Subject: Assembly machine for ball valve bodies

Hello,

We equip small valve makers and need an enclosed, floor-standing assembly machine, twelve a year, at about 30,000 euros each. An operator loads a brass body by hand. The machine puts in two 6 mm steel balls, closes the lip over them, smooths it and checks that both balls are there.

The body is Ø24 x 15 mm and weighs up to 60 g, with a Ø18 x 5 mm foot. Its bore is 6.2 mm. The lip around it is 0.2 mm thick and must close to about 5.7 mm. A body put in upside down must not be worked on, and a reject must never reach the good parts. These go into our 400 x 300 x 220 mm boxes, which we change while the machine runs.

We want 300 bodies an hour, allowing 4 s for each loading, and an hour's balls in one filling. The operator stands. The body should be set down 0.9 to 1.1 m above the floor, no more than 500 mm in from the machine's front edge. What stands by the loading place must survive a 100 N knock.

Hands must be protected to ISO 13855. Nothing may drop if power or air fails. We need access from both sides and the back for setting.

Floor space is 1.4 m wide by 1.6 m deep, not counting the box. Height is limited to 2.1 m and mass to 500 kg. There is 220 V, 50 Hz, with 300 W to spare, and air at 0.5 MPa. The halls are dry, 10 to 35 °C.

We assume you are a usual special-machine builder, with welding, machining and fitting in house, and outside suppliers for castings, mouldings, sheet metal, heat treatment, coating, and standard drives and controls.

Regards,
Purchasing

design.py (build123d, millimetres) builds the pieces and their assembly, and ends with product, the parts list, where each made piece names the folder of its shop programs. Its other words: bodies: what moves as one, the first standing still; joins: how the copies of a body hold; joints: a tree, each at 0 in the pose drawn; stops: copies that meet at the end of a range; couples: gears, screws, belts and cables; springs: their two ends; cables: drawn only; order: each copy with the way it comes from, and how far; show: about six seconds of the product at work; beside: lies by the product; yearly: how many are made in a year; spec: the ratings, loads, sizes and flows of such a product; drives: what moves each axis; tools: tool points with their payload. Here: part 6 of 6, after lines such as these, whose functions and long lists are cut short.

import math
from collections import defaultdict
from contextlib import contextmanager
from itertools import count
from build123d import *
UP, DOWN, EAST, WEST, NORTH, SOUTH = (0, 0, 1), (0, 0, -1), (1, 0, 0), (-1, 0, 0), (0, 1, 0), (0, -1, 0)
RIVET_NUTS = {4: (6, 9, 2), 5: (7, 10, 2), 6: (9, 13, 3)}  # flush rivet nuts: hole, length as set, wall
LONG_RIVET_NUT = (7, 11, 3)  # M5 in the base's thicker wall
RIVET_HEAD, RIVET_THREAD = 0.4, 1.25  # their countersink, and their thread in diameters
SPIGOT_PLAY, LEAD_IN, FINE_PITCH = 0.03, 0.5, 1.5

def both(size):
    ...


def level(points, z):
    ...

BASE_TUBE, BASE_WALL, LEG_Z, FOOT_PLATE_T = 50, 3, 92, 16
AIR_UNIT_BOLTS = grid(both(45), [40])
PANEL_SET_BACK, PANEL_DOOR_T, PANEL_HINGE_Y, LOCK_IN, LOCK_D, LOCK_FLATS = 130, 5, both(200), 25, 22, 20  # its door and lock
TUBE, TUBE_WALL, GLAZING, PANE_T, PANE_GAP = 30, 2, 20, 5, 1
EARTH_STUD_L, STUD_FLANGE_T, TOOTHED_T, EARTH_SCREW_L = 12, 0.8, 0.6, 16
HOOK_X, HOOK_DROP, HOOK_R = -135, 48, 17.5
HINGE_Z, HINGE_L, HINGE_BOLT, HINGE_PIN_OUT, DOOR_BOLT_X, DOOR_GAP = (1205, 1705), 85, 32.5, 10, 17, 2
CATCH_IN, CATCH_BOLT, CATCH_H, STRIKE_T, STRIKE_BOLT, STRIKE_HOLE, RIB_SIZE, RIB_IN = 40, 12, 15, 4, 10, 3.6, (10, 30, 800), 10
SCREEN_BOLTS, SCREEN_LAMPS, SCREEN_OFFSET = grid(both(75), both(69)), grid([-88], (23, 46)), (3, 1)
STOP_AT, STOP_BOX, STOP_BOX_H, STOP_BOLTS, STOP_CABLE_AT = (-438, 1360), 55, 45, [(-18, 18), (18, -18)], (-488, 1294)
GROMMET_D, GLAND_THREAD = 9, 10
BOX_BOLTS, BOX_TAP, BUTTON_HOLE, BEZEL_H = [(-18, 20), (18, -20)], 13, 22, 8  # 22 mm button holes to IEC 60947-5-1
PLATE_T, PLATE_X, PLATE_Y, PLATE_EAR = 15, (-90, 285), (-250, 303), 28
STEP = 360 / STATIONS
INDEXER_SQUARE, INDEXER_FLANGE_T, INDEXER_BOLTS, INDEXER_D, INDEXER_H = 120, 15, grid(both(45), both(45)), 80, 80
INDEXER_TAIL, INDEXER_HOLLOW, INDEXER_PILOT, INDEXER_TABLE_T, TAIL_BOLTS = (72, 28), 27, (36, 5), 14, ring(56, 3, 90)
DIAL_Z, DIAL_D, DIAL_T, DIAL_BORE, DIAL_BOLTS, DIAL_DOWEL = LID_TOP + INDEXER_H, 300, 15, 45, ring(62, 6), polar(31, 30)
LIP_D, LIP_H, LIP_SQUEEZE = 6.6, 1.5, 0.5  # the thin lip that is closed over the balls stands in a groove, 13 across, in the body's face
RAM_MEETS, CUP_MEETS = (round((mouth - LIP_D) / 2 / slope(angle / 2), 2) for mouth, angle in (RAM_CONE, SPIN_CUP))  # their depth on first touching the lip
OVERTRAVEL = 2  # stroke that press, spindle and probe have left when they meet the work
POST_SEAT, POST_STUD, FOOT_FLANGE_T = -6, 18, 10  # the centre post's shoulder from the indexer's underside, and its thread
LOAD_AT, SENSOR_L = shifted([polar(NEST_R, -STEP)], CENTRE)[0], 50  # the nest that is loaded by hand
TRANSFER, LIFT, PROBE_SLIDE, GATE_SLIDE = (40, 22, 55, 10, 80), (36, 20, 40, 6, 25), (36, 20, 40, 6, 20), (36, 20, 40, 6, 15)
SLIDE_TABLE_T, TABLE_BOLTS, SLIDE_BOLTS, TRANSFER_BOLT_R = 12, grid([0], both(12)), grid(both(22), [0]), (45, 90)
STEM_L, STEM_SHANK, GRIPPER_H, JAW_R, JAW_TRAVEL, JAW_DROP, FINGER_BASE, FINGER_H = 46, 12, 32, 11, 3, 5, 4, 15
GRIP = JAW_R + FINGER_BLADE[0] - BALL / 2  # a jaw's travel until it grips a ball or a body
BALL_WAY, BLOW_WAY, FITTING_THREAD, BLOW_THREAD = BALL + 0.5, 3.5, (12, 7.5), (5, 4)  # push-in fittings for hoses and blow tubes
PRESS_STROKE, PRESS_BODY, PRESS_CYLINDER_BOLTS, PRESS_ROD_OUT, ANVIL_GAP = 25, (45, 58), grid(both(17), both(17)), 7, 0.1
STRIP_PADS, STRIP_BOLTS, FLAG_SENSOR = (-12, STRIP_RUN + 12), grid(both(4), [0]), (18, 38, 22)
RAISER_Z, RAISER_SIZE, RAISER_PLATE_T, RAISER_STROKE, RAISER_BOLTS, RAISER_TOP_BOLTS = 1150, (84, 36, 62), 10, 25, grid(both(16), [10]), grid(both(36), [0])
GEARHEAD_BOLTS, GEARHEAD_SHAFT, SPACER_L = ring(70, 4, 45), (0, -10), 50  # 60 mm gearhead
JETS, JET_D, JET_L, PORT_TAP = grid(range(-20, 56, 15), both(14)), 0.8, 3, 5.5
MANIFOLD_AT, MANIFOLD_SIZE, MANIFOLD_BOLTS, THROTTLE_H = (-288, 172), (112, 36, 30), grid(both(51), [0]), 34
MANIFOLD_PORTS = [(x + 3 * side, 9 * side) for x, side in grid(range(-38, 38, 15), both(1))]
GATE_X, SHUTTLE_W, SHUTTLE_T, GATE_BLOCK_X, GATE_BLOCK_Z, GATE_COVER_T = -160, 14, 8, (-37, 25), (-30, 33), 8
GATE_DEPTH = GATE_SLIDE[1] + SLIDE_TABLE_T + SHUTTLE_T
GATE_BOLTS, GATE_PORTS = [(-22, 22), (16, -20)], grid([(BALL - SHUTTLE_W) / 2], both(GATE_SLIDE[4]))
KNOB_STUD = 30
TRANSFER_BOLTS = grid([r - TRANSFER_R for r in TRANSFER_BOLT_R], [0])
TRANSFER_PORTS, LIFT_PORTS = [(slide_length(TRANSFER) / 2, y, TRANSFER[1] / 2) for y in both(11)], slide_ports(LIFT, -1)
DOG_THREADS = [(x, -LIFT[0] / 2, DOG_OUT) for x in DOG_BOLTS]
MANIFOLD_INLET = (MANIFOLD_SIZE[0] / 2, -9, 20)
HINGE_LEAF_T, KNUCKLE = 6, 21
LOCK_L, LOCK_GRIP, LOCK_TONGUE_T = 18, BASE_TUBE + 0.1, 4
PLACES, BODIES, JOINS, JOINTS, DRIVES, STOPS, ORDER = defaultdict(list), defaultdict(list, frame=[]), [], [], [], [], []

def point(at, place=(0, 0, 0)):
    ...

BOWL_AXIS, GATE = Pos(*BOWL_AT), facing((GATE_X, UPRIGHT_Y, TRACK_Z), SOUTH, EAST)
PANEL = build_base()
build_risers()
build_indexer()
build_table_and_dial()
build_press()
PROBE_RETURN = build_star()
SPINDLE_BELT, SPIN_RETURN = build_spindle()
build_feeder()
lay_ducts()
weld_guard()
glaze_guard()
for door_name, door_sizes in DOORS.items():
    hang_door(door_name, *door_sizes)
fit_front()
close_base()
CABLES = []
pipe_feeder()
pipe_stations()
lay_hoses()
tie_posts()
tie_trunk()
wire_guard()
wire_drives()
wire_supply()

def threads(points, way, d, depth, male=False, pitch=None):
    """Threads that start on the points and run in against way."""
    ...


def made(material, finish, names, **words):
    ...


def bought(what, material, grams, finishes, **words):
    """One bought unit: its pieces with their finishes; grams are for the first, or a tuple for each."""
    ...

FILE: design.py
def air_slide(name, bore, size, grams, tapped):
    parts = bought(f"guided air slide cylinder, bore {bore}, stroke {size[4]}, 0.7 MPa, with two 24 V reed switches", "aluminium", grams,
                   {f"{name} slide": "aluminium", f"{name} table": "stainless steel", **({f"{name} lamp": "#ff3030 plastic"} if f"{name} lamp" in PLACES else {})}, threads=tapped)
    parts[f"{name} table"]["threads"] = threads(level(TABLE_BOLTS, size[1] + SLIDE_TABLE_T), UP, 4, 10)
    return parts


WHITE, GREY, CLEAR, BLACK = "#dcd9cc paint", "#8d989c paint", "clear", "black plastic"
SCREWS = {"Cap": "ISO4762", "Pan": "ISO7045", "Flat": "ISO10642", "Set": "ISO4026"}
SLIDE_THREADS = threads(level(SLIDE_BOLTS, 0), DOWN, 4, 12)
BARREL_THREAD = threads([(0, 0, 0)], DOWN, 8, SENSOR_L - 6, True, 1)
BUTTONS = "22 mm push-button station, 24 V 3 A, with two-channel emergency stop contacts"
PIECES = {
    **made("mild steel S235", WHITE, "Leg, Hinge leg, Base cross rail, Base side rail, Foot plate, Front corner post, Rear corner post, Left inner post, Right inner post, "
           "Hinge post, Latch post, Cross rail, Rear top rail, Roof rail, Side sill, Side top rail, Short waist rail, Centre waist rail, Lintel, Left door rail, "
           "Right door rail, Rear door rail, Right top rail, Guard lug, Low side upright, Low centre upright, Screen upright, Tall upright, Top upright, Full upright, Door bay upright, "
           "Rear low upright, Side bay bar, Centre bar, Left front bar, Rear side bar, Left low bar, Right low bar, Rear low bar"),
    **made("steel DC01", WHITE, "Base floor, Vented cover, Plain cover, Supply cover"),
    **made("aluminium 5052-H32", WHITE, "Panel door"),
    **made("galvanised steel DX51D", "zinc steel", "Control panel"),
    **made("mild steel S235", GREY, "Deck, Deck bar"),
    **made("aluminium 6061-T6", GREY, "Feeder foot"),
    **made("aluminium 6063-T6", "aluminium", "Table column"),
    **made("mild steel S235", "zinc steel", "Base plate, Press column, Press head, Stop dog"),
    **made("acrylic", CLEAR, "Low side pane, Low centre pane, Tall pane, Top pane, Left front pane, Rear side pane, Left low pane, Right low pane, Rear low pane, "
           "Screen pane, Roof, Right door, Left door, Rear door, Door rib, Front shield, Shelf"),
    **made("stainless steel 304", "stainless steel", "Handle, Left shelf bracket, Right shelf bracket, Chute, Outfall tube, Drop tube, Stem spacer, Motor spacer, Feeder post"),
    **made("stainless steel 303", "stainless steel", "Star pillar, Stem, Stem collar, Probe rod, Spindle collar, Bowl post, Track rod"),
    **made("aluminium 6061-T6", "aluminium", "Duct spacer, Panel spacer, Funnel, Side clip, Top clip, Riser post, Filter post, Riser top, Side upright, Side riser plate, "
           "Unload table, Chute block, Load sensor bracket, Swivel plate, Rod clamp, Tilt plate, Dial, Star plate, Carriage plate, Back plate, Short back plate, Tube stay, "
           "Hose guide, Tool block, Nest hanger, Nest arm, Port block, Throttle plate, Probe plate, Spindle stand, Spindle plate, Quill, Sheave, "
           "Feeder plate, Bowl, Bowl rim, Gate post, Gate upright, Gate block, Gate cover"),
    **made("steel C45", "blackened steel", "Post socket, Probe flag"),
    **made("steel C45", "blackened steel", "Post foot", threads=threads([(0, 0, POST_SEAT)], UP, 16, POST_STUD)),
    **made("steel C45", "blackened steel", "Centre post", threads=threads([(0, 0, 0)], DOWN, 16, POST_STUD - 4, True)),
    **made("alloy steel 42CrMo4", "steel", "Anvil, Ram, Pick nest"),
    **made("alloy steel 42CrMo4", "zinc steel", "Sensor rod"),
    **made("tool steel O1", "steel", "Nest, Finger, Spin tool"),
    **made("hardened shaft steel", "steel", "Spindle"),
    **made("phosphor bronze", "bronze", "Probe block"),
    **made("acetal (POM)", BLACK, "Steady guide"),
    **made("brass C260", "brass", "Brass strip"),
    **made("brass C360", "nickel", "Shuttle"),
    **made("aluminium 6061-T6", "black anodised aluminium", "Bowl lid, Swivel disc"),
    **made("aluminium 6061-T6", "#62666b paint", "Steady cheek"),
    **made("spring steel", "blackened steel", "Probe spring, Spin spring"),
    **{name: {"bought": f"{SCREWS[name.split()[0]]} {name.split()[2]}", "finish": "zinc steel"} for name in PLACES if " screw M" in name},
    "Shelf nut": {"bought": "ISO4032 M5"}, "Sensor nut": {"bought": "ISO4035 M8x1"}, "Gland nut": {"bought": "ISO4035 M16x1.5"}, "Dowel": {"bought": "ISO2338 5x20"},
    "Stop nut": {"bought": "ISO4032 M5"}, "Earth nut": {"bought": "ISO4032 M5"},
    "Small dowel": {"bought": "ISO2338 3x10"}, "Cage pin": {"bought": "ISO2338 3x20"}, "Swivel pin": {"bought": "ISO2338 3x28"},
    **bought("slotted spring pin ISO 8752 3 x 20", "spring steel", 0.7, {"Drive pin": "blackened steel"}),
    **bought("weld stud ISO 13918 PT M5 x 12", "steel", 2, {"Earth stud": "copper"}, threads=threads([(0, 0, EARTH_STUD_L)], UP, 5, EARTH_STUD_L - STUD_FLANGE_T, True)),
    **bought("toothed washer DIN 6797 A 5.3", "steel", 0.3, {"Toothed washer": "zinc steel"}),
    **bought("push-in fitting M12 x 1.5 for 10 mm hose, bore 7", "brass", 25, {"Hose fitting": "chrome"}, threads=threads([(0, 0, 0)], UP, *FITTING_THREAD, True, FINE_PITCH)),
    **bought("push-in fitting M5 for 4 mm tube", "brass", 6, {"Tube fitting": "chrome"}, threads=threads([(0, 0, 0)], UP, *BLOW_THREAD, True)),
    **{f"Rivet nut M{m}": {"bought": f"blind rivet nut M{m}, knurled, with small countersunk head", "material": "steel", "finish": "zinc steel", "set": True,
                           "threads": threads([(0, 0, -length)], DOWN, m, RIVET_THREAD * m)} for m, (_, length, _) in RIVET_NUTS.items()},
    "Long rivet nut M5": {"bought": "blind rivet nut M5 for a 3 mm wall, knurled, with small countersunk head", "material": "steel", "finish": "zinc steel", "set": True,
                          "threads": threads([(0, 0, -LONG_RIVET_NUT[1])], DOWN, 5, RIVET_THREAD * 5)},
    "Spindle bearing inner": {"bought": "BEARING 608"}, "Spindle bearing outer": {"bought": "BEARING 608"},
    **bought("cable gland M16 x 1.5 for 10 mm", "PA6", 9, {"Gland": "light grey plastic"}, threads=threads([(0, 0, 0)], UP, 16, GLAND_THREAD, True, FINE_PITCH)),
    **bought("push-in grommet for a 6 mm cord", "rubber CR", 1, {"Grommet": "black rubber"}),
    **bought("levelling foot M16, 80 mm pad, with lock nut", "steel", 520, {"Levelling foot": "zinc steel"}, threads=threads([(0, 0, LEG_Z + 30)], UP, 16, 30 + FOOT_PLATE_T, True)),
    **bought("knurled knob 24 with stud M5 x 30", "steel", 14, {"Steady knob": BLACK}, threads=threads([(0, 0, 0)], UP, 5, KNOB_STUD, True)),
    **bought("knurled thumb screw M5 x 30", "brass", 17, {"Thumb screw": "brass"}, threads=threads([(0, 0, 0)], UP, 5, KNOB_STUD, True)),
    **bought("elbow flow control M5 for 4 mm tube", "brass", 8, {"Elbow throttle": "chrome"}, threads=threads([(0, 0, 0)], UP, *BLOW_THREAD, True)),
    **bought("straight flow control M5 for 4 mm tube", "brass", 14, {"Jet throttle": "chrome"}, threads=threads([(0, 0, 0)], UP, *BLOW_THREAD, True)),
    **bought("in-line flow control for 4 mm tube", "PBT", 9, {"Inline throttle": "white plastic"}),
    **bought("screw-on cable tie anchor 21 x 15 for M4", "PA6", 2, {"Tie anchor": "white plastic"}),
    **bought("ring hanger 30 with M4 stud", "stainless steel", 30, {"Hose hook": "stainless steel"}, threads=threads([(0, 0, HOOK_DROP)], DOWN, 4, 9, True)),
    **bought("round belt 4 x 393, polyurethane, fitted with 3 % stretch", "TPU", 6, {"Round belt": "#e0702a plastic"}),
    **bought("hollow rotary indexing actuator: 100 W 220 V servo motor with absolute encoder, thermistor and 0.3 N m brake, 50:1 strain wave reducer, crossed roller bearing",
             "steel", (3200, 900), {"Indexer": "#25272a paint", "Indexer table": "blackened steel"}, threads=threads(level(TAIL_BOLTS, -INDEXER_TAIL[1]), DOWN, 5, 12)),
    **bought("servo driver 220 V 100 W, IP65, with fieldbus, brake output and two-channel safe stop", "aluminium", 700, {"Servo driver": "#25272a paint"}),
    **bought("induction gear motor 220 V 6 W, 7.5:1, 60 mm, impedance protected", "aluminium", (1050, 40),
             {"Spindle motor": "#25272a paint", "Spindle motor shaft": "steel"}, threads=threads(level(GEARHEAD_BOLTS, 0), DOWN, 4, 10)),
    **air_slide("Transfer", 16, TRANSFER, (400, 140, 0.1), threads(level(TRANSFER_BOLTS, 0), DOWN, 4, 12) + threads(TRANSFER_PORTS, EAST, 5, PORT_TAP)),
    **air_slide("Lift", 10, LIFT, (150, 70, 0.1), SLIDE_THREADS + threads(LIFT_PORTS, SOUTH, 5, PORT_TAP)),
    **air_slide("Probe", 10, PROBE_SLIDE, (140, 70), SLIDE_THREADS),
    **air_slide("Gate", 10, GATE_SLIDE, (130, 70), SLIDE_THREADS),
    **bought("two-jaw air gripper cylinder with rack and pinion, 6 mm stroke, 14 N, with two 24 V reed switches", "aluminium", (60, 5),
             {"Gripper": "aluminium", "Jaw": "steel"}),
    **bought("compact air cylinder, bore 32, stroke 25, 1 MPa, with two 24 V reed switches and throttles", "aluminium", (200, 90),
             {"Press cylinder": "#6f7478 paint", "Press piston": "steel"}),
    **bought("guided air cylinder, bore 20, stroke 25, 1 MPa, with two 24 V reed switches and throttles", "aluminium", (430, 260),
             {"Spindle raiser": "aluminium", "Raiser yoke": "steel"}),
    **bought("valve terminal, 13 solenoid valves 5/3 with double pilot checks and three 3/2, 24 V 0.6 W, with a fused fieldbus node for the coils and 20 double sensor sockets, one analogue",
             "aluminium", 2700, {"Valve terminal": "light grey plastic"}),
    **bought("filter-regulator G1/4 with gauge, pressure switch and monitored double dump valve with soft start, 24 V 4 W", "aluminium", 950, {"Air unit": "light grey plastic"},
             threads=threads(level(AIR_UNIT_BOLTS, 0), DOWN, 5, 12)),
    **bought("air distributor block, 12 outlets M5", "aluminium", 280, {"Air manifold": "#8b877a paint"},
             threads=threads(level(MANIFOLD_PORTS, MANIFOLD_SIZE[2]), UP, 5, PORT_TAP) + threads([MANIFOLD_INLET], EAST, 5, PORT_TAP)),
    **bought("miniature air regulator for 4 mm tube", "PBT", (70, 15), {"Blow valve": "white plastic", "Blow knob": "dark grey plastic"}),
    **bought("twin air regulator block with bypass checks, for 4 mm tube", "aluminium", 95, {"Rear valve block": "#4a4e52 paint"}),
    **bought("in-line air filter, 5 micron, with bracket, for 4 mm tube", "aluminium", 45, {"Air filter": "chrome"}),
    **bought("photoelectric sensor with background suppression and indicator, 24 V 25 mA", "PBT", (14, 0.3), {"Tilted sensor": "white plastic", "Tilted lamp": "#ff3030 plastic"}),
    **bought("photoelectric sensor with background suppression, 24 V 25 mA, with brass inserts", "PBT", 20, {"Flag sensor": BLACK}, threads=threads(level(STRIP_BOLTS, 0), UP, 3, 8)),
    **bought("two-way splitter for M8 sensor plugs, 24 V 2 A", "TPU", 12, {"Sensor splitter": BLACK}),
    **bought("analogue inductive distance sensor M8, range 0 to 4 mm, 24 V 10 mA", "stainless steel", 20, {"Probe sensor": "stainless steel"}, threads=BARREL_THREAD),
    **bought("diffuse photoelectric sensor M8 with 1 mm laser spot, 24 V 15 mA", "brass", 20, {"Load sensor": "brass"}, threads=BARREL_THREAD),
    **bought("photoelectric sensor with tilting bracket, 24 V 25 mA", "PBT", (8, 4), {"Photoelectric sensor": "grey plastic", "Sensor bracket": "stainless steel"}),
    **bought("diffuse photoelectric sensor with indicator, 24 V 25 mA", "PBT", (15, 1), {"Arm sensor": "grey plastic", "Sensor lamp": "#ff3030 plastic"}),
    **bought("safety light curtain, type 4, 14 mm resolution, 480 mm, 24 V 3 W", "aluminium", 330, {"Light curtain": "#d5d9dc paint"}),
    **bought("touchscreen 5.7 inch, 24 V 15 W, with brass inserts", "ABS", (900, 20, 70, 0.1),
             {"Touchscreen": "#77746a plastic", "Screen frame": BLACK, "Screen glass": "#5b4b9a plastic", "Screen lamp": "#a6f060 plastic"},
             threads=threads(level(SCREEN_BOLTS, 0), DOWN, 4, 8)),
    **bought(BUTTONS, "ABS", 70, {"Stop box": "#cfd1cc plastic"}, threads=threads(level(STOP_BOLTS, 0), DOWN, 4, BOX_TAP)),
    **bought(BUTTONS, "ABS", (70, 15, 15, 2, 2, 10, 8), {"Start box": "#cfd1cc plastic", "Button bezel": BLACK, "Stop collar": BLACK, "Start cap": "#3f9a78 plastic",
             "Reset cap": BLACK, "Large mushroom": "#c8141a plastic", "Small mushroom": "#c8141a plastic"}, threads=threads(level(BOX_BOLTS, 0), DOWN, 4, BOX_TAP)),
    **bought(BUTTONS, "ABS", 90, {"Reset box": "#cfd1cc plastic"}, threads=threads(level(BOX_BOLTS, 0), DOWN, 4, BOX_TAP)),
    **bought("main switch, two poles, 250 V 16 A, 22 mm mounting", "PA6", (110, 50), {"Main switch": "grey plastic", "Switch handle": "#c8141a plastic"}),
    **bought("top-hat rail 35 x 7.5, 700 long", "steel", 230, {"DIN rail": "zinc steel"}),
    **bought("circuit breaker with 30 mA residual current trip, two poles, 230 V 6 A, rail clip", "PA6", 220, {"Breaker": "white plastic"}),
    **bought("power supply 220 V to 24 V 100 W, fused, rail clip", "ABS", 550, {"Power supply": "grey plastic"}),
    **bought("programmable controller, 16 inputs, 16 outputs, fieldbus, 24 V 12 W, rail clip", "ABS", 1000, {"Controller": "dark grey plastic"}),
    **bought("configurable safety relay, 20 inputs, four safe outputs, 24 V 3 W, rail clip", "PA6", 300, {"Safety relay": "yellow plastic"}),
    **{name: {"bought": "contactor 230 V 9 A with mirror contact, 24 V coil 3 W, rail clip", "material": "PA6", "finish": "grey plastic", "grams": 320}
       for name in ("Contactor", "Backup contactor")},
    **bought("solid-state relay 230 V 5 A, 24 V input, rail clip", "PA6", 120, {"Spindle relay": BLACK}),
    **bought("run capacitor 0.6 uF 450 V, rail clip", "PA6", 40, {"Spindle capacitor": BLACK}),
    **bought("terminal strip, 52 ways, 500 V 20 A, with earth terminals, rail clip", "PA6", 480, {"Terminal strip": "grey plastic"}),
    **bought("slotted wiring duct 55 x 75, 1050 long", "PVC", (380, 170), {"Side duct": "#a9adb2 plastic", "Side duct lid": "#a9adb2 plastic"}),
    **bought("slotted wiring duct 55 x 75, 690 long", "PVC", (250, 110), {"Front duct": "#a9adb2 plastic", "Front duct lid": "#a9adb2 plastic"}),
    **bought("offset hinge 85 mm for 5 mm doors, with a stop at 110 degrees", "zinc", (70, 65), {"Hinge leaf": "chrome", "Hinge flap": "chrome"}),
    **bought("magnetic door catch, 15 N, with coded two-channel safety reed switch, 24 V 0.1 A", "brass", 45, {"Door catch": "brass"}),
    **bought("strike plate 36 x 13 with coded magnet", "steel", 13, {"Strike plate": "zinc steel"},
             threads=threads([(x, -CATCH_H / 2, 0) for x in both(STRIKE_BOLT)], UP, 3, STRIKE_T)),
    **bought("quarter-turn cabinet lock for a square key, with detent", "zinc", (45, 35), {"Lock body": "chrome", "Lock spindle": "chrome"},
             threads=threads([(0, 0, 0)], UP, LOCK_D, LOCK_L - PANEL_DOOR_T, True, FINE_PITCH)),
    **bought("cabinet lock tongue 40", "steel", 25, {"Lock tongue": "zinc steel"}),
    **bought("cabinet lock nut M22 x 1.5", "steel", 10, {"Lock nut": "zinc steel"}, threads=threads([(0, 0, 0)], DOWN, LOCK_D, 5, pitch=FINE_PITCH)),
    **bought("stacking box 400 x 300 x 220", "PP", 1200, {"Parts bin": "#39424a plastic"}),
}
PIECES["Jaw"]["threads"] = threads([(0, 0, -JAW_DROP)], DOWN, 3, 6)
PIECES["Press piston"]["threads"] = threads([(0, 0, -PRESS_ROD_OUT)], DOWN, 8, 15)
PIECES["Raiser yoke"]["threads"] = threads(level(RAISER_TOP_BOLTS, RAISER_SIZE[2]), DOWN, 5, RAISER_PLATE_T)
PIECES["Indexer table"]["threads"] = threads(level(DIAL_BOLTS, INDEXER_H), UP, 6, INDEXER_TABLE_T - 1)
PIECES["Lift table"]["threads"] += threads(DOG_THREADS, SOUTH, 3, 8)
PIECES["Hinge flap"]["threads"] = threads([(-DOOR_BOLT_X, y, PANE_T) for y in both(HINGE_BOLT)], DOWN, 5, HINGE_LEAF_T)
PIECES["Lock spindle"]["threads"] = threads([(0, 0, 0.2 - LOCK_TONGUE_T - LOCK_GRIP)], DOWN, 4, 12)


def inserters(transfer=None, lift=None, grip=None):
    """The same move of the front and the left arm."""
    moves = {"transfer": transfer, "lift": lift, "grip": grip, "counter jaw": grip}
    return {f"{arm} {axis}": to for arm in ("front", "left") for axis, to in moves.items() if to is not None}


def unloader(transfer=None, lift=None, grip=None):
    moves = {"transfer": transfer, "lift": lift, "grip": grip, "counter jaw": grip}
    return {f"unload {axis}": to for axis, to in moves.items() if to is not None}


product = {
    "name": "Enclosed rotary assembly machine",
    "yearly": 12,
    "pieces": PIECES,
    "bodies": BODIES,
    "joins": JOINS,
    "joints": JOINTS,
    "stops": STOPS,
    "drives": DRIVES,
    "couples": [SPINDLE_BELT],
    "springs": [PROBE_RETURN, SPIN_RETURN],
    "tools": [{"on": f"Gripper-{k + 1}", "at": point(at, (0, 0, -GRIPPER_H - JAW_DROP - FINGER_H)), "payload_kg": 0.06} for k, at in enumerate(PLACES["Gripper"])],
    "order": ORDER,
    "beside": ["Parts bin-1"],
    # One cycle. The balls are blown while the dial indexes, with both inserters down in their pick nests.
    "show": [
        {"move": {"spindle lift": RAISER_STROKE - OVERTRAVEL}, "seconds": 0.3},
        {"move": {"dial": STEP, "escapement": GATE_SLIDE[4]}, "seconds": 0.7},
        {"move": inserters(grip=GRIP), "seconds": 0.2},
        {"move": inserters(lift=LIFT[4]), "seconds": 0.3},
        {"move": {**inserters(transfer=-TRANSFER[4]), **unloader(transfer=-TRANSFER[4]), "escapement": 0}, "seconds": 0.6},
        {"move": {**inserters(lift=0), **unloader(lift=-LIFT[4]), "press": PRESS_STROKE - OVERTRAVEL - LIP_H + RAM_MEETS + LIP_SQUEEZE, "probe": PROBE_SLIDE[4], "spindle lift": 0}, "seconds": 0.5},
        {"move": {**inserters(grip=0), **unloader(grip=GRIP), "spindle lift": -OVERTRAVEL, "spin tool": OVERTRAVEL, "probe rod": OVERTRAVEL}, "seconds": 0.2},
        {"move": {"spindle": 1080}, "seconds": 1, "steady": True},
        {"move": {**inserters(lift=LIFT[4]), **unloader(lift=0), "press": 0, "probe": 0, "probe rod": 0, "spindle lift": RAISER_STROKE - OVERTRAVEL, "spin tool": 0}, "seconds": 0.5},
        {"move": {**inserters(transfer=0), **unloader(transfer=0)}, "seconds": 0.6},
        {"move": {**inserters(lift=0), **unloader(grip=0)}, "seconds": 0.3},
        {"move": {"dial": 2 * STEP, "escapement": GATE_SLIDE[4]}, "seconds": 0.7},
    ],
    "spec": {"grams": 410000, "volts": 220, "watts": 300,
             "flows": [{"of": "air", "bar": 1, "in": point(GATE, (*port, -PLATE_T - 2)), "out": point(GATE, (*port, GATE_DEPTH + GATE_COVER_T + 5)), "open": {"escapement": stroke}, "bore": 2.5}
                       for port, stroke in zip(GATE_PORTS, (GATE_SLIDE[4], 0))]},
    # 220 V, 1.4 A: mains cord, main switch, 6 A breaker with 30 mA trip; from there the power supply, the servo driver, and through two contactors in series the spindle.
    #   Indexer, 0.8 A: 8 mm cord with its earth core to the driver under the riser, which has a fieldbus lead from the controller and a two-channel stop lead
    #   from the safety relay; one 6 mm cable goes on to motor and brake, one to encoder and thermistor.
    #   Spindle motor, 0.1 A: spindle relay and capacitor, 6 mm cord and earth wire.
    #   Base and guard each have an earth wire on a welded stud; deck, covers and panel door on a screw of their own with toothed washers.
    # 24 V, 4.2 A from the power supply, 2.7 A used: controller 0.5 A, touchscreen 0.6 A on its 7 mm cord, safety relay, curtain, contactor and dump coils 0.9 A.
    #   Sensors, 0.3 A: the 13 cylinders' reed switches, the probe, flag, hose, arm and tilted sensors and the two load sensors' splitter each have a 3 mm lead
    #   to the valve terminal's fieldbus node, and one 8 mm cable joins that to the controller. A gripper's switches tell an empty grip from a full one.
    #   Valves, 29 coils of 25 mA, 16 on at most: the node switches them, from the safety relay's 24 V on two wires of their own.
    # Both stop buttons, the two start buttons and the light curtain end on the safety relay. The doors' eight switches are put in series on the terminal strip,
    # channel by channel, and reach two of its inputs by one four-core lead. It resets only while the mirror contacts of both contactors show them open.
    #   Light curtain, at each loading: both contactors, the driver's safe stop and the valves' supply drop, and the air stays on. The valves centre, their checks hold
    #   every cylinder where it is, and the indexer brakes, all within 0.1 s. ISO 13855 asks 200 mm for that; the nearest head is 264 behind the beams.
    #   Stop buttons and doors: the dump valve drops too. The checks still hold the heads and grippers, and the air comes back by the soft start.
    # Air, 0.5 MPa: 8 mm hose, air unit, 6 mm tube, valve terminal; 13 valves work the cylinders, two blow the balls and one pulses the jets in the bowl.
    "cables": CABLES,
}
